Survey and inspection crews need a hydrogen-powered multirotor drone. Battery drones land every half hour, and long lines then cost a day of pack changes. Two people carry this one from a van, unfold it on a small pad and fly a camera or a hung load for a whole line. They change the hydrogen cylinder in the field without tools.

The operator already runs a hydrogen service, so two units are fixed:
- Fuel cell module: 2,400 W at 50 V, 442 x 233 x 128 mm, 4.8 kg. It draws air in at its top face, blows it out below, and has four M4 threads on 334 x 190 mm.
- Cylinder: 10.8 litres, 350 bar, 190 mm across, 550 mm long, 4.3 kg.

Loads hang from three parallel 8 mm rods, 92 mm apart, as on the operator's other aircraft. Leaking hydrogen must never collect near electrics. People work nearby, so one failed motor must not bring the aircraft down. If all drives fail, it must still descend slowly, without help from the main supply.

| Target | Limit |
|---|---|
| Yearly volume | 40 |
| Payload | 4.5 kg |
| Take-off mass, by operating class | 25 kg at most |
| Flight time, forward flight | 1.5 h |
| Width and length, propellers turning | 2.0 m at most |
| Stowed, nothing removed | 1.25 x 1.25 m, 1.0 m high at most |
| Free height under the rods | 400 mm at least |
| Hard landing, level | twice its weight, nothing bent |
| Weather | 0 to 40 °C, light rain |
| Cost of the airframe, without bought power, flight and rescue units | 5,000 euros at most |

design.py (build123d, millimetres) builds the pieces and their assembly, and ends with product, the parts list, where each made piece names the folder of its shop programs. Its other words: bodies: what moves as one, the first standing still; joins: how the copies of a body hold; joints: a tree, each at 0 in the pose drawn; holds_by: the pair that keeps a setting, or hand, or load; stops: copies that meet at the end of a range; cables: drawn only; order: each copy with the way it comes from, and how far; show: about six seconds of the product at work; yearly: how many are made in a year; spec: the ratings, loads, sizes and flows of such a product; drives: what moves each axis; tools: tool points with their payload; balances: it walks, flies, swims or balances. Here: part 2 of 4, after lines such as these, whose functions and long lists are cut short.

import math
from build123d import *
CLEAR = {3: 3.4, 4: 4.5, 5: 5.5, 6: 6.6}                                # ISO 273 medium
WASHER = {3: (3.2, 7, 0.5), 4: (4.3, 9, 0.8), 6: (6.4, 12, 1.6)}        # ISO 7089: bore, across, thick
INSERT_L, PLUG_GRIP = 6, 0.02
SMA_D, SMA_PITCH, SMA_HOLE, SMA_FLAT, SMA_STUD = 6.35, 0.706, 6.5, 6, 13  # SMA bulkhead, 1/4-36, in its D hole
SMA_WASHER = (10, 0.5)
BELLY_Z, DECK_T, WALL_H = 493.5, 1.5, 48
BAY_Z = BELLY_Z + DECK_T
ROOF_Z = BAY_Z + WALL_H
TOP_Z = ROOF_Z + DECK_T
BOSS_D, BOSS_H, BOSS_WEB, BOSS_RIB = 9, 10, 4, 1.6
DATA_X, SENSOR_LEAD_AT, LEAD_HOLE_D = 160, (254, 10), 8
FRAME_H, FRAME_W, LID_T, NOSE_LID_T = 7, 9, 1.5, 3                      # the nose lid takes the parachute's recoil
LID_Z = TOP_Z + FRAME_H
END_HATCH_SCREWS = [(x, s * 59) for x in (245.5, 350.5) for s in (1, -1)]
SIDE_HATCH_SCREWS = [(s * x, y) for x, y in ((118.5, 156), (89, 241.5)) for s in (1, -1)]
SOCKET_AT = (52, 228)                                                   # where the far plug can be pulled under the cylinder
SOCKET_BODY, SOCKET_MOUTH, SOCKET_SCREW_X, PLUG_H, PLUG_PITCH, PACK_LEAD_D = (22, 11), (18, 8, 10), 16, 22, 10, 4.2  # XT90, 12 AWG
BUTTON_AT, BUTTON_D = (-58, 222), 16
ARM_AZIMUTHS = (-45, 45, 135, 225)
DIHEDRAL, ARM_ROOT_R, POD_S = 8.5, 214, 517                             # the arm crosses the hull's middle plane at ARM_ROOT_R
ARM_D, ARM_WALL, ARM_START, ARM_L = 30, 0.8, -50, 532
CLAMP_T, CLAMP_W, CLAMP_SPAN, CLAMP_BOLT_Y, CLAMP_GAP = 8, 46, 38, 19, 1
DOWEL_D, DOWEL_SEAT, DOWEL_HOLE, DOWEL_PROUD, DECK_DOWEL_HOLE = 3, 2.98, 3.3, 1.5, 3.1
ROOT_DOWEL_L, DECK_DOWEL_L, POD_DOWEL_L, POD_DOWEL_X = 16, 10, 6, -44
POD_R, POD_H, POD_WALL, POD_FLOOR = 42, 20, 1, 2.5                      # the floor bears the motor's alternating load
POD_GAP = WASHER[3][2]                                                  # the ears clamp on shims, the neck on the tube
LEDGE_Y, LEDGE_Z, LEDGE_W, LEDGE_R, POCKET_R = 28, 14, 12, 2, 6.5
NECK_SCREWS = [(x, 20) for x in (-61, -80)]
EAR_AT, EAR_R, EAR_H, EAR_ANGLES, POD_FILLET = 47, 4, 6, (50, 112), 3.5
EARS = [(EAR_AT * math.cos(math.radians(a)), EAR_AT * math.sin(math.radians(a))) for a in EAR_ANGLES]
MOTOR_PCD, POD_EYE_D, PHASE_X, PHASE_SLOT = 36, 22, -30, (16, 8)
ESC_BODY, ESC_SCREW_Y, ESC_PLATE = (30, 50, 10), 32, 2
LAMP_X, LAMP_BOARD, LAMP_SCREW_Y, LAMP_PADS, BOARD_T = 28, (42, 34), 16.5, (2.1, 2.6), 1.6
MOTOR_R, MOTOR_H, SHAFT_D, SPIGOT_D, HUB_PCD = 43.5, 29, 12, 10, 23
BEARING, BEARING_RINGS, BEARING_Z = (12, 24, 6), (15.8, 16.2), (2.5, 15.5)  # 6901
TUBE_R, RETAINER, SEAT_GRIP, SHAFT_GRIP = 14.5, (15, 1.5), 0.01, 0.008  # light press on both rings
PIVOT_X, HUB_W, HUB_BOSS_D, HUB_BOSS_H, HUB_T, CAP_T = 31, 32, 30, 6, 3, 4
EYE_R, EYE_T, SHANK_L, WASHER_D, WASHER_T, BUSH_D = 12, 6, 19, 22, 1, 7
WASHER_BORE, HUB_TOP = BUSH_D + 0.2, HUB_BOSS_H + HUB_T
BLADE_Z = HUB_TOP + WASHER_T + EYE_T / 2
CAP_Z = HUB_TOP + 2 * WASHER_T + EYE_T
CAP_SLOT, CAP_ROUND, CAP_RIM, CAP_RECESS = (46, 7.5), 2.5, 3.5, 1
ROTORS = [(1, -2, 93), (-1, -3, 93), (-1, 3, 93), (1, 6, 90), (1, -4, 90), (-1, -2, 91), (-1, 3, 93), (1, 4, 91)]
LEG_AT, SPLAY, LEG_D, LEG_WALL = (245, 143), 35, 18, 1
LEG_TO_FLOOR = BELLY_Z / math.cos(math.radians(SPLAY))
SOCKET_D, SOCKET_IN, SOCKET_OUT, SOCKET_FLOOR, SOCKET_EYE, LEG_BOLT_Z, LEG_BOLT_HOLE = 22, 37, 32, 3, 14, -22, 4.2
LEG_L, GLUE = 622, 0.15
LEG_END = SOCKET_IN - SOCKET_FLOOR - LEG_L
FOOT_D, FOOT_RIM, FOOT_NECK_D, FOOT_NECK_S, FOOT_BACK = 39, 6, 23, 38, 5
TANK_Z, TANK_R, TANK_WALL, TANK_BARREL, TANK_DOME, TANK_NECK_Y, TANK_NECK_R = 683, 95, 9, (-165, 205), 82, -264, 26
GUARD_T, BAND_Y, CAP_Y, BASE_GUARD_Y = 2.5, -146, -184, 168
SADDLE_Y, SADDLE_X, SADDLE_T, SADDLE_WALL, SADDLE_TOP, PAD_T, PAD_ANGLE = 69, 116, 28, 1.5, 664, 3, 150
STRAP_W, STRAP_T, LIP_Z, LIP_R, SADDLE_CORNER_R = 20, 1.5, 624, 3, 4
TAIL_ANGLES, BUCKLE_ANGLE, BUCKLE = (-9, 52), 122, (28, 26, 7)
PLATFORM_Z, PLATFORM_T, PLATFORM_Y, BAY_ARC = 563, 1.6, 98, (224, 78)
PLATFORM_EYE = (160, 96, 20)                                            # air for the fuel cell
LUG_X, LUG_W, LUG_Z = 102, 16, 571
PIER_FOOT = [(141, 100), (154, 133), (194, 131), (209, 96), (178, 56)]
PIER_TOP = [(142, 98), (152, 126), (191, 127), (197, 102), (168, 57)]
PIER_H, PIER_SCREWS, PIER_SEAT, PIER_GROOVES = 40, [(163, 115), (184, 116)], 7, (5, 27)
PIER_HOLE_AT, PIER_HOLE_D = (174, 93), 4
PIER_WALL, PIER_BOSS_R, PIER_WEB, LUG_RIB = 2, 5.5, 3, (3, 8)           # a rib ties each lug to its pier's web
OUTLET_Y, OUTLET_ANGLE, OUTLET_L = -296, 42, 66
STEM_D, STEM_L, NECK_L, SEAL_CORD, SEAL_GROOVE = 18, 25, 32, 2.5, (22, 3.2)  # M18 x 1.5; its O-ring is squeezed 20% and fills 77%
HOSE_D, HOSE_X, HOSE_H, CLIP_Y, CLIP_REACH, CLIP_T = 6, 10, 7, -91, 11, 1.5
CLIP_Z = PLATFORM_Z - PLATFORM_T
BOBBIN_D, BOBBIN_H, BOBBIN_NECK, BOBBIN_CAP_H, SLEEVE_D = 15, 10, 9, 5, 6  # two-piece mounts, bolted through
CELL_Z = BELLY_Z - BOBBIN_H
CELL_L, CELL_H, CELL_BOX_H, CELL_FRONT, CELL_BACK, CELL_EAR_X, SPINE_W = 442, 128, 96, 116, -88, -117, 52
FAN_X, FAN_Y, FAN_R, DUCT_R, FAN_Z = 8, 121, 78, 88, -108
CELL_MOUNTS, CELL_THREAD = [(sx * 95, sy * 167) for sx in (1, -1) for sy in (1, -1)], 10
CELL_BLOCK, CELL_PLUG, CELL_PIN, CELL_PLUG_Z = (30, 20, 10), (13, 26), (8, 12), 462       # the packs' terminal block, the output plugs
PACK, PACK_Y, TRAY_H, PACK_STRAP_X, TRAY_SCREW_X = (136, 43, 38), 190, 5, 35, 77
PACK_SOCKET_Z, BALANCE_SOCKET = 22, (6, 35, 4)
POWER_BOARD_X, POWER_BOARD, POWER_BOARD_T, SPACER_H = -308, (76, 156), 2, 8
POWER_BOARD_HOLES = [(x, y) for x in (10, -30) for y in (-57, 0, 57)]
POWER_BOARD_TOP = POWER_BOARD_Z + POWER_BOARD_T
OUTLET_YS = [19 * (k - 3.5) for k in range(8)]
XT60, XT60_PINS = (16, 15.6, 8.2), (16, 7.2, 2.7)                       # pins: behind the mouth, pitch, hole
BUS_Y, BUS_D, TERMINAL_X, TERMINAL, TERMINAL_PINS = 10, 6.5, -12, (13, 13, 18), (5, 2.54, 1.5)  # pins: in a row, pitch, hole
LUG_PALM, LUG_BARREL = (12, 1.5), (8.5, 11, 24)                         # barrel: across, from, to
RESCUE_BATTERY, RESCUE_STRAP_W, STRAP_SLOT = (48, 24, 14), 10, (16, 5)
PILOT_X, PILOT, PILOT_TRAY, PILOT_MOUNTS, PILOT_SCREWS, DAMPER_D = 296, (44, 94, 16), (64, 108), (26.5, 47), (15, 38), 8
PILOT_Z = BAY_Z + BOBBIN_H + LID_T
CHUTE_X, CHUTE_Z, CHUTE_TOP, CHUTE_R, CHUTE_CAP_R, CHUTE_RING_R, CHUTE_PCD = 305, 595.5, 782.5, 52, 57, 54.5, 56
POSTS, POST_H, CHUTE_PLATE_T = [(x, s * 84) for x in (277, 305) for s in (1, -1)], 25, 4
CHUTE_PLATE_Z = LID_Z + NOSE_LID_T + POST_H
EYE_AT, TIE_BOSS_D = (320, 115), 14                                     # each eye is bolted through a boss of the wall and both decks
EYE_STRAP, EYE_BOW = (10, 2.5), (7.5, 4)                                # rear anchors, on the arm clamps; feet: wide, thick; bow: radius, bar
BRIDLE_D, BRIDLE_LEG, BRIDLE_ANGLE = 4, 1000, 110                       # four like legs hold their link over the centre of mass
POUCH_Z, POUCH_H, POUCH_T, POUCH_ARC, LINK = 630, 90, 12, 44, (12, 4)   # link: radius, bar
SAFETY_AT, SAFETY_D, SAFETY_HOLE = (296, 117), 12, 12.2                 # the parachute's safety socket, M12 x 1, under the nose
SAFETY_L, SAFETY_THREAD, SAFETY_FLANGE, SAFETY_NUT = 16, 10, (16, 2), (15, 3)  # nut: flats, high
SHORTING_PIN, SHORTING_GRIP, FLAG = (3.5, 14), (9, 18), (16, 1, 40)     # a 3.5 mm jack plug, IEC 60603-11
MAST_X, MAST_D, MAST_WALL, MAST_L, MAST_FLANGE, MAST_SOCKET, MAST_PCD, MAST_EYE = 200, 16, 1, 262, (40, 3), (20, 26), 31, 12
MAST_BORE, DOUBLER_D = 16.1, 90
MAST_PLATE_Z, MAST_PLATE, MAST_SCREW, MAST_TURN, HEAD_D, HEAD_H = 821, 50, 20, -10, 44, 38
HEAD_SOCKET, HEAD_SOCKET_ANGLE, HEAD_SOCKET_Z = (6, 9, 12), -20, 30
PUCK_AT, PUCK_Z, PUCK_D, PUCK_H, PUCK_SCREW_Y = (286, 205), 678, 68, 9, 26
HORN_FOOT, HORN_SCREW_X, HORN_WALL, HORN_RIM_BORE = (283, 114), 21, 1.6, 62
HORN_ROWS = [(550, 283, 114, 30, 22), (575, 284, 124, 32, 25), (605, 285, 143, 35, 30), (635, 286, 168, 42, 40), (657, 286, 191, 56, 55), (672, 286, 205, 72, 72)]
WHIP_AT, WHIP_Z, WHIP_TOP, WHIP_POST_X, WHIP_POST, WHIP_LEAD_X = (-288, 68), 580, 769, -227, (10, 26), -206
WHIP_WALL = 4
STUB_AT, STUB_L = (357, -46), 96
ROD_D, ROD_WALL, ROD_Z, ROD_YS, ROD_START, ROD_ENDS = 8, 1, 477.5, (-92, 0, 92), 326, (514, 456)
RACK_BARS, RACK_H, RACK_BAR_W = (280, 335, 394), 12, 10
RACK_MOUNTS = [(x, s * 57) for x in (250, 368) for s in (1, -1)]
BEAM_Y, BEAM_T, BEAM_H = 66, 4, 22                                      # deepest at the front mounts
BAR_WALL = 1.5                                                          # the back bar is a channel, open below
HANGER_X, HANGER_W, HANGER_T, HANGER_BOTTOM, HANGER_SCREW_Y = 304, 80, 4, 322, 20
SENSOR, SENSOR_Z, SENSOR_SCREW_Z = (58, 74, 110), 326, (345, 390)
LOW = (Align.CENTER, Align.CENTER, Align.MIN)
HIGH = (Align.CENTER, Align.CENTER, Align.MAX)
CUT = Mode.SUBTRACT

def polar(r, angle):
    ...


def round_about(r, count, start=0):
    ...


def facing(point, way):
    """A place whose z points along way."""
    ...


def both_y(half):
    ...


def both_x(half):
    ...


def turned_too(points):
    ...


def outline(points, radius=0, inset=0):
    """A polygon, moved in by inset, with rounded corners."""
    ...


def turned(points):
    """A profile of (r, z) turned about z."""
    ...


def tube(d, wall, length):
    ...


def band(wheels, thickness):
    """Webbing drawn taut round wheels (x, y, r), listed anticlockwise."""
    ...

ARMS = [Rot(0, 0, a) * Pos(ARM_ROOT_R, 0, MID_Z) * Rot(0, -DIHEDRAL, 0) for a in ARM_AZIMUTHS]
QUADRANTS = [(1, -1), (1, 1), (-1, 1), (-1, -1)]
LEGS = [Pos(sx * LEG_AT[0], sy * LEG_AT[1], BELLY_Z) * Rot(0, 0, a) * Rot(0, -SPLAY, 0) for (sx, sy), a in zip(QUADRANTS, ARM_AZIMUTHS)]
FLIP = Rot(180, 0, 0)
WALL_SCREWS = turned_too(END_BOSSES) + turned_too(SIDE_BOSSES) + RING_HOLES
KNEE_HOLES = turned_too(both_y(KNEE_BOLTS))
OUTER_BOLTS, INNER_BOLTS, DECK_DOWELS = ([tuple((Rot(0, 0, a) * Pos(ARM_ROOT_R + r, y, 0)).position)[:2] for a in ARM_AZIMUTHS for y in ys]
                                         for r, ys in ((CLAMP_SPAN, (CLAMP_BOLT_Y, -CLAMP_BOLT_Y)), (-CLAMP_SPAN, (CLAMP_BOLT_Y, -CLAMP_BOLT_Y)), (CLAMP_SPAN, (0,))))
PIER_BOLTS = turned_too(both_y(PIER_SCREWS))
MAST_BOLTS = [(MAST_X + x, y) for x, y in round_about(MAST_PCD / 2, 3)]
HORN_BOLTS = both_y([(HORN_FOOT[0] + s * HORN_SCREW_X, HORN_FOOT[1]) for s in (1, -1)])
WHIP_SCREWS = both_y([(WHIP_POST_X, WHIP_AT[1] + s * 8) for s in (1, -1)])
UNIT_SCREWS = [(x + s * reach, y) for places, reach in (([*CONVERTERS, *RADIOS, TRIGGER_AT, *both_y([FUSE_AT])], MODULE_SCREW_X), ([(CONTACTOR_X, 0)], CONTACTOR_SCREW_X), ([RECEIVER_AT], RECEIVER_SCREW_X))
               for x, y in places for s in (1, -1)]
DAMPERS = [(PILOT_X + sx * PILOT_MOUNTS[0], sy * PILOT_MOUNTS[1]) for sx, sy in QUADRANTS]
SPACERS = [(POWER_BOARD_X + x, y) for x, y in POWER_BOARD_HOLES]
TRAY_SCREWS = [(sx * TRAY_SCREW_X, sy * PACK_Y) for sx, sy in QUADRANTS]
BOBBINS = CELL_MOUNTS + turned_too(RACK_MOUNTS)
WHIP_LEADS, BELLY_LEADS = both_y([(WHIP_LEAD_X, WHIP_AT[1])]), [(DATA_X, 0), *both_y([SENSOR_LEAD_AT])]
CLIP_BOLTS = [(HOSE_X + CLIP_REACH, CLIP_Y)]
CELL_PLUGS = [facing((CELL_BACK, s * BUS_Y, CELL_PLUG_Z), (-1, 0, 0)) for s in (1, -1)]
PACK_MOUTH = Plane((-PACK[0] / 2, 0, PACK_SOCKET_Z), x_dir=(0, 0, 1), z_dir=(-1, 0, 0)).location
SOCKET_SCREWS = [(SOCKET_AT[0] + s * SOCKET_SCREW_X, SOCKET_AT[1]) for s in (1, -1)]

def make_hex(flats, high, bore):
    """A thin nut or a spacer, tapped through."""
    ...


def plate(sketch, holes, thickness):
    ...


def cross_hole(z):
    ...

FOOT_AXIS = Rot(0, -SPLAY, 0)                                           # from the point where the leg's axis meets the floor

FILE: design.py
def foot_skin():
    with BuildPart() as p:
        with BuildSketch(Plane.XY.offset(FOOT_RIM)):
            with Locations((-FOOT_BACK, 0)):
                Circle(FOOT_D / 2)
        with BuildSketch(Plane(FOOT_AXIS).offset(FOOT_NECK_S)):
            Circle(FOOT_NECK_D / 2)
        loft()
        with Locations((-FOOT_BACK, 0, 0)):
            Cylinder(FOOT_D / 2, FOOT_RIM, align=LOW)
        fillet(p.edges().group_by(Axis.Z)[0], 3)
    return p.part


def foot_bore():
    with BuildPart() as p:
        with Locations(FOOT_AXIS * Pos(0, 0, LEG_TO_FLOOR + LEG_END)):
            Cylinder(LEG_D / 2 + GLUE, 2 * FOOT_NECK_S, align=LOW)
    return p.part


def make_foot():
    with BuildPart() as p:
        add(foot_skin())
        add(foot_bore(), mode=CUT)
    return p.part


# ================================================================ cradle and cylinder
def make_cradle_half():
    under = PLATFORM_Z - PLATFORM_T - TOP_Z
    deck = outline(both_y([(0.2, PLATFORM_Y), (PIER_TOP[0][0] + 8, PLATFORM_Y), (PIER_TOP[4][0] + 2, PIER_TOP[4][1] + 4)]))
    with BuildPart() as pier:
        for z, corners in ((0, PIER_FOOT), (PIER_H, PIER_TOP)):
            with BuildSketch(Plane.XY.offset(z)):
                add(outline(corners))
        loft(ruled=True)
        for z in PIER_GROOVES:
            between = [tuple(a + (b - a) * z / PIER_H for a, b in zip(p, q)) for p, q in zip(PIER_FOOT, PIER_TOP)]
            with BuildSketch(Plane.XY.offset(z)):
                add(outline(between, 0, -3))
                add(outline(between, 0, 1), mode=CUT)
            extrude(amount=1.5, mode=CUT)
        with BuildSketch(Plane.XZ.offset(-PLATFORM_Y)):                 # web under the platform
            Polygon((60, under), (PIER_FOOT[0][0] - 12, 0), (PIER_FOOT[0][0] + 6, 0), (PIER_FOOT[0][0] + 6, under), align=None)
        extrude(amount=PIER_WEB)
        with BuildSketch(Plane.YZ.offset(LUG_X)):
            Polygon((SADDLE_Y - SADDLE_T, under), (SADDLE_Y, under - LUG_RIB[1]), (PLATFORM_Y - 1, under - LUG_RIB[1]), (PLATFORM_Y - 1, under), align=None)
        extrude(amount=LUG_RIB[0] / 2, both=True)
        mirror(about=Plane.XZ)
    with BuildPart() as room:
        for z, corners in ((0, PIER_FOOT), (PIER_H - PIER_WALL, PIER_TOP)):
            with BuildSketch(Plane.XY.offset(z)):
                add(outline(corners, 0, PIER_WALL))
        loft(ruled=True)
        with Locations(*PIER_SCREWS):
            Cylinder(PIER_BOSS_R, PIER_H, align=LOW, mode=CUT)
        mirror(about=Plane.XZ)
    with BuildPart() as p:
        with BuildSketch(Plane.XY.offset(under)):
            add(deck)
            RectangleRounded(*PLATFORM_EYE, mode=CUT)
            with Locations(*CLIP_BOLTS):
                Circle(CLEAR[3] / 2, mode=CUT)
            with Locations((BAY_ARC[0], 0)):
                Circle(BAY_ARC[1], mode=CUT)
        extrude(amount=PLATFORM_T)
        add(pier.part)
        add(room.part, mode=CUT)
        for y in (SADDLE_Y, -SADDLE_Y):
            with BuildSketch(Plane.XZ.offset(y)):
                with Locations((LUG_X, LUG_Z - TOP_Z)):
                    Circle(LUG_W / 2)
                    Rectangle(LUG_W, LUG_Z - PLATFORM_Z + 1, align=(Align.CENTER, Align.MAX))
                    Circle(CLEAR[4] / 2, mode=CUT)
            extrude(amount=SADDLE_T / 2 - SADDLE_WALL - 0.25, both=True)
        with Locations(*both_y(PIER_SCREWS)):
            Cylinder(CLEAR[4] / 2, PIER_H, align=LOW, mode=CUT)
        with Locations(*[(x, y, PIER_SEAT) for x, y in both_y(PIER_SCREWS)]):
            Cylinder(4, PIER_H, align=LOW, mode=CUT)
        with Locations(*[(x, y, PIER_H) for x, y in both_y([PIER_HOLE_AT])]):
            Cylinder(PIER_HOLE_D / 2, 5, align=HIGH, mode=CUT)
    return p.part


def make_saddle():
    """A shell that is open below, with its origin on the cylinder's axis; the strap runs through it."""
    seat, bottom, top, lip = TANK_R + PAD_T, PLATFORM_Z - TANK_Z, SADDLE_TOP - TANK_Z, LIP_Z - TANK_Z
    inside = SADDLE_T / 2 - SADDLE_WALL
    with BuildPart() as p:
        with BuildSketch(Plane.XZ) as s:
            add(outline(both_x([(SADDLE_X, bottom), (SADDLE_X, top)])))
            fillet(s.vertices().group_by(Axis.Y)[-1], SADDLE_CORNER_R)
            Circle(seat, mode=CUT)
        extrude(amount=SADDLE_T / 2, both=True)
        with BuildSketch(Plane.XZ):
            add(outline(both_x([(SADDLE_X - SADDLE_WALL, bottom), (SADDLE_X - SADDLE_WALL, top - SADDLE_WALL)])))
            Circle(seat + SADDLE_WALL, mode=CUT)
            with Locations(*[(s * SADDLE_X, lip) for s in (1, -1)]):
                Rectangle(4 * SADDLE_WALL, 2 * LIP_R + STRAP_T, align=(Align.CENTER, Align.MAX))
            with Locations(*[(s * (SADDLE_X - LIP_R), lip) for s in (1, -1)]):
                Circle(LIP_R, mode=CUT)
        extrude(amount=inside, both=True, mode=CUT)
        with Locations(*[facing((s * LUG_X, 0, LUG_Z - TANK_Z), (0, 1, 0)) for s in (1, -1)]):
            Cylinder(CLEAR[4] / 2, SADDLE_T, mode=CUT)
    return p.part


def make_saddle_pad():
    with BuildPart() as p:
        with BuildSketch(Plane.XZ):
            Circle(TANK_R + PAD_T)
            Circle(TANK_R, mode=CUT)
            add(outline([(0, 0), polar(600, -90 - PAD_ANGLE / 2), polar(600, -90 + PAD_ANGLE / 2)]), mode=Mode.INTERSECT)
        extrude(amount=SADDLE_T / 2, both=True)
    return p.part


def make_tank_strap():
    corner = (SADDLE_X - SADDLE_CORNER_R, SADDLE_TOP - TANK_Z - SADDLE_CORNER_R, SADDLE_CORNER_R)
    lip = (SADDLE_X - LIP_R, LIP_Z - TANK_Z, LIP_R)
    other = lambda wheel: (-wheel[0], *wheel[1:])
    wheels = [(0, 0, TANK_R), other(corner), other(lip), (0, 0, TANK_R + PAD_T + SADDLE_WALL), lip, corner]
    loop, doubled = band(wheels, STRAP_T), band(wheels, 2 * STRAP_T)
    with BuildPart() as p:
        with BuildSketch(Plane.XZ):                                     # the tail is laid back on the loop
            add(doubled)
            add(outline([(0, 0), *[polar(400, a) for a in TAIL_ANGLES]]), mode=Mode.INTERSECT)
            add(loop)
        extrude(amount=STRAP_W / 2, both=True)
        with Locations(Rot(0, 90 - BUCKLE_ANGLE, 0) * Pos(0, 0, TANK_R + STRAP_T / 2)):
            Box(*BUCKLE, align=LOW)
            with Locations((0, 0, BUCKLE[2])):
                Box(BUCKLE[0] - 8, STRAP_W, 3, align=HIGH, mode=CUT)
    return p.part


def vessel(more):
    """The cylinder's outside, grown by more, about z."""
    r, dome = TANK_R + more, TANK_DOME + more
    with BuildPart() as p:
        with BuildSketch(Plane.XZ):
            with Locations(*[(0, y) for y in TANK_BARREL]):
                Ellipse(r, dome)
            add(outline(both_x([(r, TANK_BARREL[0]), (r, TANK_BARREL[1])])))
            Rectangle(2 * r, 1000, align=(Align.MIN, Align.CENTER), mode=Mode.INTERSECT)
        revolve(axis=Axis.Z)
    return p.part


def make_cylinder():
    with BuildPart() as p:
        add(vessel(0))
        add(vessel(-TANK_WALL), mode=CUT)
        with Locations((0, 0, TANK_NECK_Y)):
            Cylinder(TANK_NECK_R, 40, align=LOW, mode=CUT)
    return p.part


def make_cylinder_neck():
    """The liner's boss, M18 x 1.5."""
    r, bore, groove, deep = TANK_NECK_R, STEM_D / 2, SEAL_GROOVE[0] / 2, SEAL_GROOVE[1]
    return turned([(groove + 0.4, 0), (r - 2, 0), (r, 2), (r, NECK_L), (bore, NECK_L), (bore, deep), (groove, deep), (groove, 0.7)])


def make_neck_seal():
    with BuildPart() as p:
        Torus((STEM_D + SEAL_CORD) / 2, SEAL_CORD / 2)
    return p.part


def guard(start, end, thickness):
    with BuildPart() as p:
        add(vessel(thickness))
        with Locations((0, 0, start)):
            Box(300, 300, end - start, align=LOW, mode=Mode.INTERSECT)
        add(vessel(0), mode=CUT)
        with Locations((0, 0, TANK_NECK_Y)):
            Cylinder(TANK_NECK_R + 3, 60, align=LOW, mode=CUT)
    return p.part


def make_dome_cap():
    with BuildPart() as p:
        add(guard(TANK_NECK_Y, CAP_Y, GUARD_T + 0.5))
        with BuildPart(mode=CUT):                                       # mould seam
            add(vessel(GUARD_T + 2))
            add(vessel(GUARD_T - 0.2), mode=CUT)
            Box(300, 0.8, 700, rotation=(0, 0, -45), mode=Mode.INTERSECT)
    return p.part


def make_shoulder_guard():
    return guard(CAP_Y, BAND_Y, GUARD_T)


def make_base_guard():
    return guard(BASE_GUARD_Y, 300, GUARD_T)


def make_regulator():
    """z runs out from the neck's face."""
    s = TANK_NECK_Y - OUTLET_Y
    with BuildPart() as p:
        add(turned([(2, -STEM_L), (STEM_D / 2, -STEM_L), (STEM_D / 2, 0), (24, 0), (24, 5), (22, 7), (22, 36), (18, 38), (20, 40), (20, 58), (18, 61), (15, 61), (15, 74), (13, 76), (9, 76), (9, 83), (5, 84), (5, 90), (0, 90),
                    (0, s + 2), (2, s + 2)]))
        with BuildSketch(Plane.XY.offset(36)):                          # spanner flats
            RegularPolygon(20.5, 6, major_radius=False)
        extrude(amount=6)
        with Locations(facing((0, 0, s), (*polar(1, -OUTLET_ANGLE), 0))):
            Cylinder(4.5, OUTLET_L, align=LOW)                          # 6 mm quick coupling
            with Locations((0, 0, 20)):
                add(make_hex(15, 8, 4))
            Cylinder(2, OUTLET_L, align=LOW, mode=CUT)
        for angle, z, r, length in ((20, 16, 5.5, 36), (125, 22, 4.5, 44), (-80, 22, 6, 42)):   # burst disc, fill port, pressure sensor
            with Locations(facing((*polar(10, angle), z), (*polar(1, angle), 0))):
                Cylinder(r, length - 10, align=LOW)
    return p.part


def make_hose_clip():
    r = HOSE_D / 2
    with BuildPart() as p:
        with BuildSketch(Plane.XZ):
            with Locations((r, 0)):
                Rectangle(CLIP_T, HOSE_H, align=Align.MIN)
                Rectangle(CLIP_REACH + 2, CLIP_T, align=Align.MIN)
            with Locations((0, HOSE_H)):
                Circle(r + CLIP_T + 0.1)
                Circle(r, mode=CUT)
        extrude(amount=4.5, both=True)
        with Locations((CLIP_REACH, 0, 0)):
            Cylinder(CLEAR[3] / 2, CLIP_T, align=LOW, mode=CUT)
    return p.part


# ================================================================ fuel cell and packs, as bought
def make_fuel_cell():
    half = CELL_L / 2
    plan = outline([(CELL_FRONT, SPINE_W / 2), (CELL_FRONT, half), (CELL_BACK - 12, half), (CELL_EAR_X, 170), (CELL_EAR_X, 97), (CELL_BACK, 97), (CELL_BACK, SPINE_W / 2)], 7)
    with BuildPart() as stack:
        extrude(plan, -CELL_BOX_H)
        chamfer(stack.edges().group_by(Axis.Z)[0], 3)
        with Locations(*[(s * 86, half, -CELL_BOX_H / 2) for s in (1, -1)]):
            Box(7, 3, CELL_BOX_H - 10)                                  # tie bars
        with Locations((FAN_X, FAN_Y, -CELL_BOX_H)):
            Cone(DUCT_R - 4, DUCT_R, CELL_H - CELL_BOX_H, align=HIGH)
        with Locations((FAN_X, FAN_Y, -CELL_H + 2)):
            Cylinder(FAN_R + 2, 48, align=LOW, mode=CUT)
        with BuildSketch(Plane.XY.offset(-CELL_H)):                     # grille
            with Locations((FAN_X, FAN_Y)):
                for r in range(FAN_R + 1, 25, -11):
                    Circle(r)
                    Circle(r - 8.5, mode=CUT)
                for a in range(0, 180, 45):
                    Rectangle(2 * DUCT_R, 2.5, rotation=a, mode=CUT)
        extrude(amount=2, mode=CUT)
        with Locations((FAN_X, FAN_Y, -CELL_H)):
            Cylinder(4, 30, align=LOW)                                  # fan spindle
        with BuildSketch():                                             # cathode air channels
            with Locations((0, FAN_Y)):
                with GridLocations(0, 16, 1, 10):
                    Rectangle(140, 6)
        extrude(amount=-CELL_H + 50, mode=CUT)
        with BuildSketch(Plane.XY.offset(-CELL_BOX_H)):                 # converter vents
            with Locations((-102, 136)):
                with GridLocations(8, 10, 2, 6):
                    Circle(2.5)
        extrude(amount=8, mode=CUT)
        mirror(about=Plane.XZ)
    with BuildPart() as p:
        add(stack.part)
        with Locations(((CELL_FRONT + CELL_BACK) / 2 - 4, 0, 0)):
            Box(CELL_FRONT - CELL_BACK - 8, SPINE_W + 2, CELL_BOX_H - 4, align=HIGH)
        with Locations((SOCKET_AT[0], 0, 0)):
            Box(*CELL_BLOCK, align=LOW)
        with Locations(*[Pos(0, 0, -CELL_Z) * place for place in CELL_PLUGS]):
            Cylinder(CELL_PIN[0] / 2, CELL_PIN[1], align=HIGH, mode=CUT)
        with Locations(*CELL_MOUNTS):
            Cylinder(2, CELL_THREAD, align=HIGH, mode=CUT)
    return p.part


def make_cell_plug():
    """A single-pole plug; keyed for its pole, and latched."""
    r, high, pin = CELL_PLUG[0] / 2, CELL_PLUG[1], (CELL_PIN[0] + PLUG_GRIP) / 2
    return turned([(0, -CELL_PIN[1]), (pin - 0.5, -CELL_PIN[1]), (pin, 0.5 - CELL_PIN[1]), (pin, 0), (r, 0), (r, high - 8), (r - 2, high), (0, high)])


def make_fan():
    with BuildPart() as p:
        Cylinder(24, 22)
        with PolarLocations(48, 5):
            Box(54, 34, 2, rotation=(28, 0, 0))
        Cylinder(FAN_R - 1, 22, mode=Mode.INTERSECT)
        with Locations((0, 0, 10)):
            Cylinder(4.05, 22, align=HIGH, mode=CUT)
    return p.part


def make_pack():
    with BuildPart() as p:
        Box(*PACK, align=LOW)
        fillet(p.edges().filter_by(Axis.X), 3)
        with Locations(PACK_MOUTH):
            Box(*SOCKET_MOUTH, align=HIGH, mode=CUT)                    # XT90
        with Locations((0, 0, PACK[2])):
            Box(*BALANCE_SOCKET, align=HIGH, mode=CUT)                  # JST XH, to check the cells on the bench
    return p.part

def make_pack_tray():
    length, width, _ = PACK
    with BuildPart() as p:
        Box(length + 4, width + 4, TRAY_H + 7, align=LOW)
        with BuildSketch():
            SlotCenterToCenter(2 * TRAY_SCREW_X, 11)
        extrude(amount=INSERT_L + 1)
        with Locations((0, 0, TRAY_H)):
            Box(length + 0.6, width + 0.6, 10, align=LOW, mode=CUT)
        with GridLocations(2 * PACK_STRAP_X, 0, 2, 1):
            Box(STRAP_W + 2, width + 6, 2, align=LOW, mode=CUT)         # strap tunnels
        with GridLocations(2 * PACK_STRAP_X, width + 6, 2, 2):
            Box(STRAP_W + 2, 6, 20, align=LOW, mode=CUT)
        Box(42, width - 8, TRAY_H, align=LOW, mode=CUT)
        with GridLocations(length - 22, 0, 2, 1):
            Box(16, width - 8, TRAY_H, align=LOW, mode=CUT)
        with GridLocations(2 * TRAY_SCREW_X, 0, 2, 1):
            Cylinder(2, INSERT_L + 1, align=LOW, mode=CUT)
    return p.part


def strap(size, top, bottom, wide):
    """Round a battery with edges of radius 3, and round what it stands on."""
    y = size[1] / 2
    loop = band([(y - 3, top - 3, 3), (3 - y, top - 3, 3), (0.1 - y, bottom + 0.1, 0.1), (y - 0.1, bottom + 0.1, 0.1)], STRAP_T)
    with BuildPart() as p:
        with BuildSketch(Plane.YZ):
            add(loop)
        extrude(amount=wide / 2, both=True)
    return p.part


def make_pack_strap():
    return strap(PACK, TRAY_H + PACK[2], 2, STRAP_W)


def make_rescue_battery():
    with BuildPart() as p:
        Box(*RESCUE_BATTERY, align=LOW)
        fillet(p.edges().filter_by(Axis.X), 3)
    return p.part


def make_rescue_strap():
    return strap(RESCUE_BATTERY, RESCUE_BATTERY[2], -DECK_T, RESCUE_STRAP_W)


def make_panel_socket():
    """XT90 panel socket; z = 0 is the lid's underside."""
    with BuildPart() as p:
        with BuildSketch(Plane.XY.offset(-12)):
            RectangleRounded(*SOCKET_BODY, 2.5)
        extrude(amount=16)
        with BuildSketch():
            SlotCenterToCenter(2 * SOCKET_SCREW_X, 10)
            with GridLocations(2 * SOCKET_SCREW_X, 0, 2, 1):
                Circle(1.5, mode=CUT)
        extrude(amount=-4)
        with Locations((0, 0, 4)):
            Box(*SOCKET_MOUTH, align=HIGH, mode=CUT)
    return p.part


def make_pack_plug():
    with BuildPart() as p:
        with BuildSketch():
            RectangleRounded(*SOCKET_BODY, 2.5)
        extrude(amount=PLUG_H)
        chamfer(p.edges().group_by(Axis.Z)[-1], 2)
        Box(SOCKET_MOUTH[0] + PLUG_GRIP, *SOCKET_MOUTH[1:], align=HIGH)
        with GridLocations(PLUG_PITCH, 0, 2, 1):                        # each lead runs on as its contact
            Cylinder(PACK_LEAD_D / 2 + 0.2, 2 * PLUG_H, mode=CUT)
    return p.part


def pin_places(pins, x=0, ys=(0,)):
    return [(x - pins[0], y + s * pins[1] / 2) for y in ys for s in (1, -1)]


def make_board_socket(size, pins):
    """Right-angle power socket; its mouth faces +x at x = 0."""
    with BuildPart() as p:
        Box(*size, align=(Align.MAX, Align.CENTER, Align.MIN))
        chamfer(p.edges().filter_by(Axis.X).group_by(Axis.Y)[0], 2)     # key
        with Locations(*[(x, y, size[2] / 2) for x, y in pin_places(pins)]):
            Cylinder(pins[2] / 2 - 0.1, size[2] / 2 + POWER_BOARD_T + 1, align=HIGH)
        with Locations((0, 0, size[2] / 2)):
            Box(7, size[1] - 4, size[2] - 3, align=(Align.MAX, Align.CENTER, Align.CENTER), mode=CUT)
    return p.part


def make_lead_plug(size):
    with BuildPart() as p:
        Box(12, *size[1:], align=(Align.MIN, Align.CENTER, Align.MIN))
        chamfer(p.edges().filter_by(Axis.X).group_by(Axis.Y)[0], 2)
        with Locations((0, 0, size[2] / 2)):
            Box(7, size[1] - 4 + PLUG_GRIP, size[2] - 3, align=(Align.MAX, Align.CENTER, Align.CENTER))
    return p.part


def terminal_pins(x=0, ys=(0,)):
    count, pitch, _ = TERMINAL_PINS
    row = [pitch * (k - (count - 1) / 2) for k in range(count)]
    return [(x + a, y + b) for y in ys for a in row for b in row]


def make_bus_terminal():
    with BuildPart() as p:
        Box(*TERMINAL, align=LOW)
        with Locations(*terminal_pins()):
            Cylinder(TERMINAL_PINS[2] / 2 - 0.1, POWER_BOARD_T + 1, align=HIGH)
        with Locations((0, 0, TERMINAL[2])):
            Cylinder(3, 12, align=HIGH, mode=CUT)                       # M6
    return p.part


def make_bus_lug():
    """A crimped ring lug in its sleeve; the lead leaves along +x."""
    (palm, thick), (d, start, end) = LUG_PALM, LUG_BARREL
    with BuildPart() as p:
        with BuildSketch():
            Circle(palm / 2)
            Rectangle(start + 2, d - 1, align=(Align.MIN, Align.CENTER))
            Circle(WASHER[6][0] / 2, mode=CUT)
        extrude(amount=thick)
        with BuildSketch(Plane.YZ.offset(start)):
            with Locations((0, d / 2 + 0.5)):
                Circle(d / 2)
        extrude(amount=end - start)
    return p.part


def make_button():
    r = BUTTON_D / 2
    return turned([(0, -22), (r - 1, -22), (r - 1, -12), (r, -12), (r, 0), (12, 0), (12, 2.5), (10.5, 4), (8, 4), (8, 2.5), (7, 2.5), (7, 5), (6, 6), (0, 6)])


# ================================================================ avionics
def make_power_board():
    holes = {3.2: POWER_BOARD_HOLES, XT60_PINS[2]: pin_places(XT60_PINS, POWER_BOARD[0] / 2, OUTLET_YS), TERMINAL_PINS[2]: terminal_pins(TERMINAL_X, (BUS_Y, -BUS_Y))}
    return plate(RectangleRounded(*POWER_BOARD, 4), holes, POWER_BOARD_T)


def make_unit(size, screw_x):
    with BuildPart() as p:
        with BuildSketch():
            RectangleRounded(*size[:2], 3)
        extrude(amount=size[2])
        with Locations((0, 0, size[2])):
            with GridLocations(0, 5, 1, int(size[1] // 5) - 1):
                Box(size[0] - 10, 2, 2, align=HIGH, mode=CUT)
        with GridLocations(2 * screw_x, 0, 2, 1):
            Cylinder(1.5, 7, align=LOW, mode=CUT)
    return p.part


def pilot_tray_holes():
    return {CLEAR[3]: [(sx * x, sy * y) for x, y in (PILOT_MOUNTS, PILOT_SCREWS) for sx, sy in QUADRANTS]}


def make_controller_tray():
    with BuildSketch() as s:
        RectangleRounded(*PILOT_TRAY, 5)
        RectangleRounded(22, 56, 5, mode=CUT)
    return plate(s.sketch, pilot_tray_holes(), LID_T)


def make_flight_controller():
    with BuildPart() as p:
        with BuildSketch():
            RectangleRounded(*PILOT[:2], 5)
        extrude(amount=PILOT[2])
        chamfer(p.edges().group_by(Axis.Z)[-1], 1)
        with BuildSketch(Plane.XY.offset(PILOT[2])):
            with Locations((0, -24)):
                RectangleRounded(38, 38, 3)
        extrude(amount=15)
        with BuildSketch(Plane.XY.offset(PILOT[2])):                    # keyed signal sockets
            with Locations((0, 18)):
                with GridLocations(13, 12, 3, 3):
                    Rectangle(10, 5)
        extrude(amount=-2, mode=CUT)
        with GridLocations(2 * PILOT_SCREWS[0], 2 * PILOT_SCREWS[1], 2, 2):
            Cylinder(1.5, 7, align=LOW, mode=CUT)
    return p.part


# ================================================================ parachute (z from the canister's floor)
CHUTE_H = CHUTE_TOP - CHUTE_Z
CHUTE_BOLTS = round_about(CHUTE_PCD / 2, 3)


def make_chute_plate():
    near, far, y = POSTS[0][0] - CHUTE_X, POSTS[2][0] - CHUTE_X, POSTS[0][1]
    with BuildSketch() as s:
        add(outline(both_y([(40, 14), (far + 6, y + 6), (near - 6, y + 6), (-36, 14)]), 6))
        for side in (1, -1):
            add(outline([(near + 3, side * (y - 9)), (far - 1, side * (y - 9)), (17, side * 34), (-25, side * 34)], 3), mode=CUT)
        Circle(12, mode=CUT)
    return plate(s.sketch, {CLEAR[4]: [(x - CHUTE_X, y) for x, y in POSTS] + CHUTE_BOLTS}, CHUTE_PLATE_T)


def make_chute_base():
    feet = CHUTE_Z - CHUTE_PLATE_Z - CHUTE_PLATE_T
    with BuildPart() as p:
        add(turned([(4, 0), (CHUTE_RING_R - 2, 0), (CHUTE_RING_R, 2), (CHUTE_RING_R, 14), (CHUTE_R, 14), (CHUTE_R, 4), (4, 4)]))
        with Locations(*CHUTE_BOLTS):
            Cylinder(6, feet, align=HIGH)
        with Locations(*[(x, y, -feet) for x, y in CHUTE_BOLTS]):
            Cylinder(2, 9, align=LOW, mode=CUT)
        with Locations(*[(x, y, 4) for x, y in round_about(22, 3, 60)]):
            Cylinder(5, 12, align=LOW)                                  # gas generators
    return p.part


def make_chute_canister():
    with BuildPart() as p:
        with Locations((0, 0, 4)):
            add(tube(2 * CHUTE_R, 1.5, CHUTE_H - 6))
        with Locations(Rot(0, 0, BRIDLE_ANGLE) * Pos(CHUTE_R, 0, CHUTE_H)):
            Box(10, 14, 8, align=HIGH, mode=CUT)                        # groove for the strap
    return p.part


def make_chute_piston():
    r = CHUTE_R - 1.6
    return turned([(r - 2, 4), (r, 4), (r, 22), (0, 22), (0, 20), (r - 2, 20)])


def make_chute_cup():
    r = CHUTE_R - 1.6
    return turned([(0, 22), (r, 22), (r, 44), (r - 1.5, 44), (r - 1.5, 23.5), (0, 23.5)])


def make_canopy():
    with BuildPart() as p:                                              # as packed
        with Locations((0, 0, 23.5)):
            Cylinder(CHUTE_R - 3.2, CHUTE_H - 25.5, align=LOW)
        fillet(p.edges().group_by(Axis.Z)[-1], 8)
    return p.part


def make_chute_cap():
    top = CHUTE_H
    return turned([(0, top - 2), (CHUTE_R, top - 2), (CHUTE_R, top - 17), (CHUTE_CAP_R, top - 17), (CHUTE_CAP_R, top - 2), (CHUTE_CAP_R - 2, top), (0, top)])


def make_safety_socket():
    """With its plug in, the firing line is shorted and the trigger is parted from its battery. z runs out from the deck."""
    r, bore, (across, high) = SAFETY_D / 2, SHORTING_PIN[0] / 2 + 0.05, SAFETY_FLANGE
    floor = high - SHORTING_PIN[1] - 0.5
    return turned([(0, -SAFETY_L), (r - 1, -SAFETY_L), (r - 1, -SAFETY_THREAD - 1), (r, -SAFETY_THREAD), (r, 0), (across / 2, 0), (across / 2, high - 0.5), (across / 2 - 0.5, high),
                   (bore + 0.5, high), (bore, high - 0.5), (bore, floor), (0, floor)])


def make_shorting_plug():
    """The socket's contact spring holds it by the neck behind its tip. It is pulled before flight, and put back after landing."""
    r, length, (grip_d, grip_l) = SHORTING_PIN[0] / 2, SHORTING_PIN[1], SHORTING_GRIP
    with BuildPart() as p:
        add(turned([(0, -length), (r - 1, -length), (r - 0.25, 1 - length), (r - 0.5, 3 - length), (r, 4 - length), (r, 0), (0, 0)]))
        Cylinder(grip_d / 2, grip_l, align=LOW)
        with Locations((0, 0, grip_l)):
            Box(*FLAG, align=LOW)
    return p.part


def make_bridle_link():
    """The canopy's strap and the four legs meet on it; it stands in the pouch's mouth."""
    with BuildPart() as p:
        with Locations(Pos(CHUTE_R + POUCH_T / 2, 0, POUCH_H) * Rot(0, 90, 0)):
            Torus(LINK[0], LINK[1] / 2)
    return p.part


def make_bridle_pouch():
    """As packed, with the legs' spare length folded in it; the canopy's pull tears it open."""
    with BuildPart() as p:
        with BuildSketch() as s:
            Circle(CHUTE_R + POUCH_T)
            Circle(CHUTE_R, mode=CUT)
            add(outline([(0, 0), *both_y([polar(2 * CHUTE_R, POUCH_ARC / 2)])]), mode=Mode.INTERSECT)
            fillet(s.vertices().group_by(Axis.X)[-1], POUCH_T / 2)
        extrude(amount=POUCH_H)
        add(make_bridle_link(), mode=CUT)
    return p.part


# ================================================================ antennas
def make_mast_socket():
    (flange_d, flange_t), (d, high), bore = MAST_FLANGE, MAST_SOCKET, MAST_BORE / 2
    with BuildPart() as p:
        add(turned([(MAST_EYE / 2, 0), (flange_d / 2, 0), (flange_d / 2, flange_t), (d / 2, flange_t), (d / 2, high - 0.5), (d / 2 - 0.5, high), (bore + 0.5, high), (bore, high - 0.5), (bore, flange_t), (MAST_EYE / 2, flange_t)]))
        with PolarLocations(MAST_PCD / 2, 3):
            Cylinder(CLEAR[3] / 2, flange_t, align=LOW, mode=CUT)
    return p.part


def doubler_holes():
    return {CLEAR[3]: round_about(MAST_PCD / 2, 3), LEAD_HOLE_D: [(0, 0)]}


def make_mast_doubler():
    """It spreads a knock on the mast over the deck."""
    return plate(Circle(DOUBLER_D / 2), doubler_holes(), DECK_T)


def make_mast_tube():
    return tube(MAST_D, MAST_WALL, MAST_L)


def make_mast_head():
    """z = 0 is the top of its plate."""
    seat = TOP_Z + MAST_FLANGE[1] + MAST_L - MAST_PLATE_Z
    with BuildPart() as p:
        add(turned([(MAST_D / 2 + GLUE, -38), (10, -38), (10.5, -20), (19, -4), (6, -4), (6, seat), (MAST_D / 2 + GLUE, seat)]))
        with BuildSketch():
            RectangleRounded(MAST_PLATE, MAST_PLATE, 4)
            Circle(6, mode=CUT)
            with GridLocations(2 * MAST_SCREW, 2 * MAST_SCREW, 2, 2):
                Circle(CLEAR[3] / 2, mode=CUT)
        extrude(amount=-4)
    return p.part


def make_mast_antenna():
    r = HEAD_D / 2
    with BuildPart() as p:
        add(turned([(0, 0), (r - 2, 0), (r - 2, 12), (r, 14), (r, HEAD_H + 3), (r - 3, HEAD_H + 6), (0, HEAD_H + 6)]))
        with BuildSketch():
            RectangleRounded(MAST_PLATE, MAST_PLATE, 4)
            with GridLocations(2 * MAST_SCREW, 2 * MAST_SCREW, 2, 2):
                Circle(CLEAR[3] / 2, mode=CUT)
        extrude(amount=2)
        with Locations(Rot(0, 0, HEAD_SOCKET_ANGLE) * Pos(r, 0, HEAD_SOCKET_Z)):
            Box(*HEAD_SOCKET, mode=CUT)
    return p.part


def horn(side):
    """The bracket that holds a satellite antenna out over the deck's edge."""
    def body(wall, rows):
        with BuildPart() as b:
            for z, x, y, long, wide in rows:
                with BuildSketch(Plane.XY.offset(z - TOP_Z)):
                    with Locations((x, side * y)):
                        Ellipse(long / 2 - wall, wide / 2 - wall - 0.01)
            loft()
        return b.part
    x, y = PUCK_AT[0], side * PUCK_AT[1]
    rim = HORN_ROWS[-1][0] - TOP_Z
    with BuildPart() as p:
        add(body(0, HORN_ROWS))
        add(body(HORN_WALL, HORN_ROWS), mode=CUT)
        with BuildSketch():
            with Locations((HORN_FOOT[0], side * HORN_FOOT[1])):
                RectangleRounded(2 * HORN_SCREW_X + 9, 25, 4)
                Circle(LEAD_HOLE_D / 2 + 1, mode=CUT)
                with GridLocations(2 * HORN_SCREW_X, 0, 2, 1):
                    Circle(CLEAR[3] / 2, mode=CUT)
        extrude(amount=HORN_ROWS[0][0] - TOP_Z)
        with BuildSketch(Plane.XY.offset(rim)):
            with Locations((x, y)):
                Circle(HORN_ROWS[-1][3] / 2 + 0.5)
                Circle(HORN_RIM_BORE / 2, mode=CUT)
                with GridLocations(0, 2 * PUCK_SCREW_Y, 1, 2):
                    Circle(BOSS_D / 2 + 2)
                    Circle(2, mode=CUT)
        extrude(amount=PUCK_Z - TOP_Z - rim)
    return p.part


def make_left_horn():
    return horn(1)


def make_right_horn():
    return horn(-1)


def make_puck():
    r = PUCK_D / 2
    with BuildPart() as p:
        add(turned([(0, 0), (r, 0), (r, PUCK_H - 4), (r - 2, PUCK_H - 2), (r - 14, PUCK_H - 2), (r - 22, PUCK_H - 1), (0, PUCK_H - 1)]))
        with GridLocations(0, 2 * PUCK_SCREW_Y, 1, 2):
            Cylinder(CLEAR[3] / 2, PUCK_H, align=LOW, mode=CUT)
    return p.part


def d_shape(d, across):
    """A circle with a flat toward +x."""
    with BuildSketch() as s:
        Circle(d / 2)
        with Locations((across - d / 2, 0)):
            Rectangle(d, d, align=(Align.MIN, Align.CENTER), mode=CUT)
    return s.sketch


def make_whip_post():
    thick, wide = WHIP_POST
    high = WHIP_Z - TOP_Z
    with BuildPart() as p:
        with BuildSketch(Plane.YZ):
            add(outline(both_x([(wide / 2, 0), (wide / 2, 12), (8, high)])))
            with Locations((0, high)):
                Circle(8)
                add(d_shape(SMA_HOLE, SMA_FLAT), rotation=90, mode=CUT)
        extrude(amount=thick / 2, both=True)
        with Locations((thick / 2, 0, high)):
            Box(2 * (thick - WHIP_WALL), wide, 22, mode=CUT)
        with GridLocations(0, 16, 1, 2):
            Cylinder(2, INSERT_L + 2, align=LOW, mode=CUT)
    return p.part


def make_whip():
    """z runs out from the bulkhead to the knuckle; the whip stands along x."""
    reach, high = WHIP_POST_X - WHIP_POST[0] / 2 - WHIP_AT[0], WHIP_TOP - WHIP_Z
    with BuildPart() as p:
        extrude(d_shape(SMA_D, SMA_FLAT - SMA_HOLE + SMA_D), -SMA_STUD)  # the flat keeps the whip upright
        add(turned([(0, 0), (5, 0), (5, 8), (6.5, 9), (6.5, reach - 14), (4.5, reach - 10), (4.5, reach), (0, reach)]))
        with Locations(facing((0, 0, reach), (1, 0, 0))):
            add(turned([(0, -6), (5, -6), (5, 9), (6.5, 11), (6, 0.55 * high), (3, 0.8 * high), (2.8, high - 2), (1.5, high), (0, high)]))
    return p.part


def make_stub_antenna():
    return turned([(0, -SMA_STUD), (SMA_D / 2, -SMA_STUD), (SMA_D / 2, 0), (5, 0), (5, 26), (6, 28), (6, STUB_L - 3), (4, STUB_L), (0, STUB_L)])


# ================================================================ payload racks (z = 0 on the rods' axes)
def make_rack():
    back, middle, front = RACK_BARS
    (rear, _), (fore, _), top = RACK_MOUNTS[0], RACK_MOUNTS[-1], RACK_H / 2
    with BuildPart() as p:
        with BuildSketch():
            with Locations((front, 0), (middle, 0)):
                Rectangle(RACK_BAR_W, 2 * ROD_YS[-1])
            with Locations((back, 0)):
                Rectangle(RACK_BAR_W, 2 * BEAM_Y)
            for s in (1, -1):
                SlotCenterPoint(((middle + front) / 2, s * 18), (front, s * 24), 5)
            for x, y in RACK_MOUNTS:
                with Locations(Pos(x, y) * Rot(0, 0, math.copysign(90, y))):
                    Circle(BOBBIN_D / 2)
                    Rectangle(BEAM_Y - abs(y), BOBBIN_D, align=(Align.MIN, Align.CENTER))
        extrude(amount=top, both=True)
        with BuildSketch(Plane.XY.offset(-top)):
            with Locations((back, 0)):
                Rectangle(RACK_BAR_W - 2 * BAR_WALL, 2 * BEAM_Y - BEAM_T)
            with Locations(*both_y([(back, HANGER_SCREW_Y)])):
                Rectangle(RACK_BAR_W, RACK_BAR_W, mode=CUT)
        extrude(amount=RACK_H - BAR_WALL, mode=CUT)
        with BuildSketch(Plane.XZ.offset(BEAM_Y), Plane.XZ.offset(-BEAM_Y)):
            start, end = rear - BOBBIN_D / 2, front + RACK_BAR_W / 2
            add(outline([(start, top), (start, -top), (back, -top), (middle, top - BEAM_H), (fore + BOBBIN_D / 2, top - BEAM_H), (end, -top), (end, top)]))
        extrude(amount=BEAM_T / 2, both=True)
        with Locations(*[facing((x, y, 0), (1, 0, 0)) for x in (middle, front) for y in ROD_YS]):
            Cylinder(RACK_H / 2 + 0.5, 22)
        with Locations(*[facing((ROD_START, y, 0), (1, 0, 0)) for y in ROD_YS]):
            Cylinder(ROD_D / 2 + GLUE, 100, align=LOW, mode=CUT)
        with Locations(*RACK_MOUNTS, (back, HANGER_SCREW_Y), (back, -HANGER_SCREW_Y)):
            Cylinder(CLEAR[4] / 2, RACK_H, mode=CUT)
    return p.part


def make_long_rod():
    return tube(ROD_D, ROD_WALL, ROD_ENDS[0] - ROD_START)


def make_short_rod():
    return tube(ROD_D, ROD_WALL, ROD_ENDS[1] - ROD_START)


def make_hanger():
    top, y = ROD_Z - RACK_H / 2, HANGER_W / 2
    with BuildPart() as p:
        with BuildSketch(Plane.YZ.offset(HANGER_X)):
            add(outline(both_x([(y - 14, HANGER_BOTTOM), (y, HANGER_BOTTOM + 18), (y, top)]), 2))
            with Locations((-8, 412)):
                SlotOverall(34, 14, rotation=20, mode=CUT)
            with Locations(*[(0, z) for z in SENSOR_SCREW_Z]):
                Circle(CLEAR[4] / 2, mode=CUT)
        extrude(amount=HANGER_T)
        with BuildSketch(Plane.XY.offset(top)):
            add(outline(both_y([(RACK_BARS[0] - 10, y - 2), (HANGER_X + 1, y - 2)])))
            with Locations((RACK_BARS[0], HANGER_SCREW_Y), (RACK_BARS[0], -HANGER_SCREW_Y)):
                Circle(2.5, mode=CUT)
        extrude(amount=-INSERT_L - 1)
        for side in (y - 4, 4 - y):
            with BuildSketch(Plane.XZ.offset(side)):
                add(outline([(RACK_BARS[0] - 10, top - 2), (RACK_BARS[0] - 10, top - 7), (HANGER_X + 1, top - 32), (HANGER_X + 1, top - 2)]))
            extrude(amount=2, both=True)
    return p.part


def make_sensor():
    """Origin in its mounting face, at its bottom edge."""
    with BuildPart() as p:
        Box(*SENSOR, align=(Align.MAX, Align.CENTER, Align.MIN))
        chamfer(p.edges().filter_by(Axis.X), 5)
        with Locations((-SENSOR[0] / 2, 0, 0)):
            add(turned([(0, 0), (0, -36), (23, -36), (23, -40), (28, -40), (28, -22), (24, -22), (24, -18), (26, -18), (26, -8), (23, -8), (23, 0)]))
        with Locations(*[facing((0, 0, z - SENSOR_Z), (-1, 0, 0)) for z in SENSOR_SCREW_Z]):
            Cylinder(2, 9, align=LOW, mode=CUT)
    return p.part


# ================================================================ where everything stands
def down_on(points, z):
    return [Pos(x, y, z) for x, y in points]


def up_under(points, z):
    return [Pos(x, y, z) * FLIP for x, y in points]


def on_each(frames, *places):
    return [frame * place for frame in frames for place in places]


PODS = [arm * Pos(POD_S, 0, 0) for arm in ARMS]
POD_HALVES = on_each(PODS, Pos(), FLIP)
MOTORS = on_each(POD_HALVES, Pos(0, 0, POD_H))
SPINDLES = [PODS[k // 2] * Rot(0, 0, 90 + turn) for k, (_, turn, _) in enumerate(ROTORS)]
BELLS = [spindle * (FLIP if k % 2 else Pos()) * Pos(0, 0, POD_H) for k, spindle in enumerate(SPINDLES)]
HUBS = on_each(BELLS, Pos(0, 0, MOTOR_H))
PIVOTS = on_each(HUBS, Pos(PIVOT_X, 0, 0), Pos(-PIVOT_X, 0, 0))
# sense, fold from flying, place: the two blades of a rotor fold toward each other
BLADES = [(sense, way * fold, SPINDLES[k] * Rot(0, 0, end) * Pos(PIVOT_X, 0, (-1) ** k * (POD_H + MOTOR_H + BLADE_Z)) * Rot(0, 0, way * fold))
          for k, (sense, _, fold) in enumerate(ROTORS) for end, way in ((0, 1), (180, -1))]
BLADE_NAMES = [f"{'Blade CCW' if sense > 0 else 'Blade CW'}-{sum(b[0] == sense for b in BLADES[:k + 1])}" for k, (sense, _, _) in enumerate(BLADES)]
ARM_PLANES = [Rot(0, 0, a) for a in ARM_AZIMUTHS]
OVER = Rot(0, 180, 0)
TANK = Pos(0, 0, TANK_Z) * Rot(-90, 0, 0)
REGULATOR = Pos(0, TANK_NECK_Y, TANK_Z) * Rot(90, 0, 0)
CHUTE = Pos(CHUTE_X, 0, CHUTE_Z)
POUCH = Pos(CHUTE_X, 0, POUCH_Z) * Rot(0, 0, BRIDLE_ANGLE)
OUTER_SEATS = down_on(OUTER_BOLTS[:4], TOP_Z) + down_on(OUTER_BOLTS[4:], TOP_Z + EYE_STRAP[1])
MAST_HEAD = Pos(MAST_X, 0, MAST_PLATE_Z) * Rot(0, 0, MAST_TURN)
SADDLES = [Pos(0, s * SADDLE_Y, TANK_Z) for s in (1, -1)]
TRAYS = [Pos(0, s * PACK_Y, BAY_Z) for s in (1, -1)]
LAMPS = on_each(PODS, Plane.YZ.offset(LAMP_X).location)
WHIPS = [Plane((WHIP_POST_X - WHIP_POST[0] / 2, s * WHIP_AT[1], WHIP_Z), x_dir=(0, 0, 1), z_dir=(-1, 0, 0)).location for s in (1, -1)]
STUB = Pos(*STUB_AT, BELLY_Z) * FLIP
SAFETY = Pos(*SAFETY_AT, BELLY_Z) * FLIP
ANTENNA_BACKS = on_each(WHIPS, Pos(0, 0, -WHIP_WALL) * FLIP) + [STUB * Pos(0, 0, -DECK_T) * FLIP]
BOARD_EDGE = Pos(POWER_BOARD_X + POWER_BOARD[0] / 2, 0, POWER_BOARD_TOP)
TERMINALS = both_y([(POWER_BOARD_X + TERMINAL_X, BUS_Y)])               # plus, minus
BUS_LUG_Z = POWER_BOARD_TOP + TERMINAL[2]
PACKS = on_each(TRAYS, Pos(0, 0, TRAY_H))
LID_TOP = LID_Z + LID_T
LID_SCREWS = turned_too(END_HATCH_SCREWS) + turned_too(SIDE_HATCH_SCREWS)
PUCK_SCREWS = both_y([(PUCK_AT[0], PUCK_AT[1] + s * PUCK_SCREW_Y) for s in (1, -1)])
HANGER_SCREWS = both_y([(RACK_BARS[0], HANGER_SCREW_Y)])
CORNER_SCREWS = [(sx * MAST_SCREW, sy * MAST_SCREW) for sx, sy in QUADRANTS]

AT = {
    "Wall insert": down_on(WALL_SCREWS, ROOF_Z) + up_under(WALL_SCREWS, BAY_Z),
    "Deck screw": down_on(WALL_SCREWS, TOP_Z) + up_under(WALL_SCREWS, BELLY_Z),
    "Fitting insert": down_on(LID_SCREWS, LID_Z) + down_on(PUCK_SCREWS, PUCK_Z) + up_under(WHIP_SCREWS, TOP_Z) + up_under(TRAY_SCREWS, BAY_Z),
    "Lid screw": down_on(END_HATCH_SCREWS, LID_Z + NOSE_LID_T) + down_on(LID_SCREWS[len(END_HATCH_SCREWS):], LID_TOP),
    "Socket screw": down_on(both_y(SOCKET_SCREWS), LID_TOP),
    "Unit screw": up_under(UNIT_SCREWS + TRAY_SCREWS, BELLY_Z) + up_under(WHIP_SCREWS, ROOF_Z) + up_under([(PILOT_X + sx * PILOT_SCREWS[0], sy * PILOT_SCREWS[1]) for sx, sy in QUADRANTS], BAY_Z + BOBBIN_H),
    "Damper screw": up_under(DAMPERS, BELLY_Z) + down_on(DAMPERS, PILOT_Z),
    "Spacer screw": up_under(SPACERS, BELLY_Z) + down_on(SPACERS, POWER_BOARD_TOP),
    "Bobbin": down_on(BOBBINS, CELL_Z),
    "Bobbin cap": down_on(BOBBINS, BAY_Z),
    "Bobbin screw": down_on(CELL_MOUNTS, BAY_Z + BOBBIN_CAP_H),
    "Rack bolt": down_on(turned_too(RACK_MOUNTS), BAY_Z + BOBBIN_CAP_H),
    "Rack nut": up_under(turned_too(RACK_MOUNTS), CELL_Z - RACK_H),
    "Rack insert": down_on(HANGER_SCREWS, CELL_Z - RACK_H),
    "Hanger screw": down_on(HANGER_SCREWS, CELL_Z),
    "Sensor screw": [facing((HANGER_X + HANGER_T, 0, z), (1, 0, 0)) for z in SENSOR_SCREW_Z],
    "Root clamp": on_each(ARM_PLANES, Pos(ARM_ROOT_R, 0, BAY_Z), Pos(ARM_ROOT_R, 0, ROOF_Z) * OVER),
    "Deck dowel": down_on(DECK_DOWELS, BELLY_Z),
    "Root dowel": on_each(ARM_PLANES, Pos(ARM_ROOT_R - CLAMP_SPAN, 0, ROOF_Z) * FLIP),
    "Arm tube": on_each(ARMS, Pos(ARM_START, 0, 0) * Rot(0, 90, 0)),
    "Clamp washer": up_under(INNER_BOLTS, BELLY_Z) + OUTER_SEATS,
    "Clamp bolt": up_under(INNER_BOLTS, BELLY_Z - WASHER[4][2]) + on_each(OUTER_SEATS, Pos(0, 0, WASHER[4][2])),
    "Clamp screw": up_under(OUTER_BOLTS, BELLY_Z) + down_on(INNER_BOLTS, TOP_Z),
    "Knee washer": down_on(KNEE_HOLES, TOP_Z) + up_under(KNEE_HOLES, BELLY_Z),
    "Knee bolt": down_on(KNEE_HOLES, TOP_Z + WASHER[4][2]),
    "Knee nut": up_under(KNEE_HOLES, BELLY_Z - WASHER[4][2]),
    "Pod dowel": on_each(PODS, Pos(POD_DOWEL_X, 0, DOWEL_PROUD - ARM_D / 2 - POD_DOWEL_L)),
    "Ear shim": on_each(PODS, *down_on(both_y(EARS), -POD_GAP / 2)),

    "Ear screw": on_each(POD_HALVES, *down_on(EARS, EAR_H)),
    "Neck screw": on_each(POD_HALVES, *down_on(NECK_SCREWS, EAR_H)),
    "Motor screw": on_each(POD_HALVES, *up_under(round_about(MOTOR_PCD / 2, 4, 45), POD_H - POD_FLOOR)),
    "Speed controller": on_each(POD_HALVES, Pos(0, 0, LEDGE_Z) * FLIP),
    "Controller screw": on_each(POD_HALVES, *up_under(both_y([(0, ESC_SCREW_Y)]), LEDGE_Z - ESC_PLATE)),
    "Lamp screw": on_each(LAMPS, *up_under(both_x([(LAMP_SCREW_Y, 0)]), 0)),
    "Bearing outer ring": on_each(MOTORS, *[Pos(0, 0, z) for z in BEARING_Z]),
    "Bearing inner ring": on_each(MOTORS, *[Pos(0, 0, z) for z in BEARING_Z]),
    "Shaft washer": on_each(BELLS, Pos(0, 0, BEARING_Z[0]) * FLIP),
    "Shaft screw": on_each(BELLS, Pos(0, 0, BEARING_Z[0] - RETAINER[1]) * FLIP),
    "Hub screw": on_each(HUBS, *down_on(round_about(HUB_PCD / 2, 4, 45), HUB_TOP)),
    "Hub cap": on_each(HUBS, Pos(0, 0, CAP_Z)),
    "Pivot bush": on_each(PIVOTS, Pos(0, 0, HUB_TOP)),
    "Friction washer": on_each(PIVOTS, Pos(0, 0, HUB_TOP), Pos(0, 0, CAP_Z - WASHER_T)),
    "Pivot bolt": on_each(PIVOTS, Pos(0, 0, CAP_Z + CAP_T - CAP_RECESS)),
    "Pivot nut": on_each(PIVOTS, Pos(0, 0, HUB_BOSS_H) * FLIP),
    "Leg bolt": on_each(LEGS, cross_hole(LEG_BOLT_Z) * Pos(0, 0, SOCKET_D / 2)),
    "Leg nut": on_each(LEGS, cross_hole(LEG_BOLT_Z) * FLIP * Pos(0, 0, SOCKET_D / 2)),
    "Pier bolt": down_on(PIER_BOLTS, TOP_Z + PIER_SEAT),
    "Pier nut": up_under(PIER_BOLTS, ROOF_Z),
    "Saddle bolt": [facing((sx * LUG_X, sy * (SADDLE_Y + SADDLE_T / 2), LUG_Z), (0, sy, 0)) for sx, sy in QUADRANTS],
    "Saddle nut": [facing((sx * LUG_X, sy * (SADDLE_Y - SADDLE_T / 2), LUG_Z), (0, -sy, 0)) for sx, sy in QUADRANTS],
    "Bracket bolt": down_on(MAST_BOLTS, TOP_Z + MAST_FLANGE[1]) + down_on(HORN_BOLTS, HORN_ROWS[0][0]) + on_each([MAST_HEAD], *down_on(CORNER_SCREWS, 2)) + down_on(CLIP_BOLTS, PLATFORM_Z),
    "Bracket nut": up_under(MAST_BOLTS, ROOF_Z - DECK_T) + up_under(HORN_BOLTS, ROOF_Z) + on_each([MAST_HEAD], *up_under(CORNER_SCREWS, -4)) + up_under(CLIP_BOLTS, CLIP_Z - CLIP_T),
    "Puck screw": down_on(PUCK_SCREWS, PUCK_Z + PUCK_H - 2),
    "Eye nut": [Pos(x, y, TOP_Z) * Rot(0, 0, math.copysign(25, -y)) for x, y in both_y([EYE_AT])],
    "Eye strap": on_each(ARM_PLANES[2:], Pos(ARM_ROOT_R + CLAMP_SPAN, 0, TOP_Z)),
    "Tie washer": up_under(both_y([EYE_AT]), BELLY_Z),
    "Tie bolt": up_under(both_y([EYE_AT]), BELLY_Z - WASHER[6][2]),
    "Lead grommet": down_on(BELLY_LEADS, BELLY_Z) + down_on(WHIP_LEADS, ROOF_Z),
    "Antenna washer": ANTENNA_BACKS,
    "Antenna nut": on_each(ANTENNA_BACKS, Pos(0, 0, SMA_WASHER[1])),
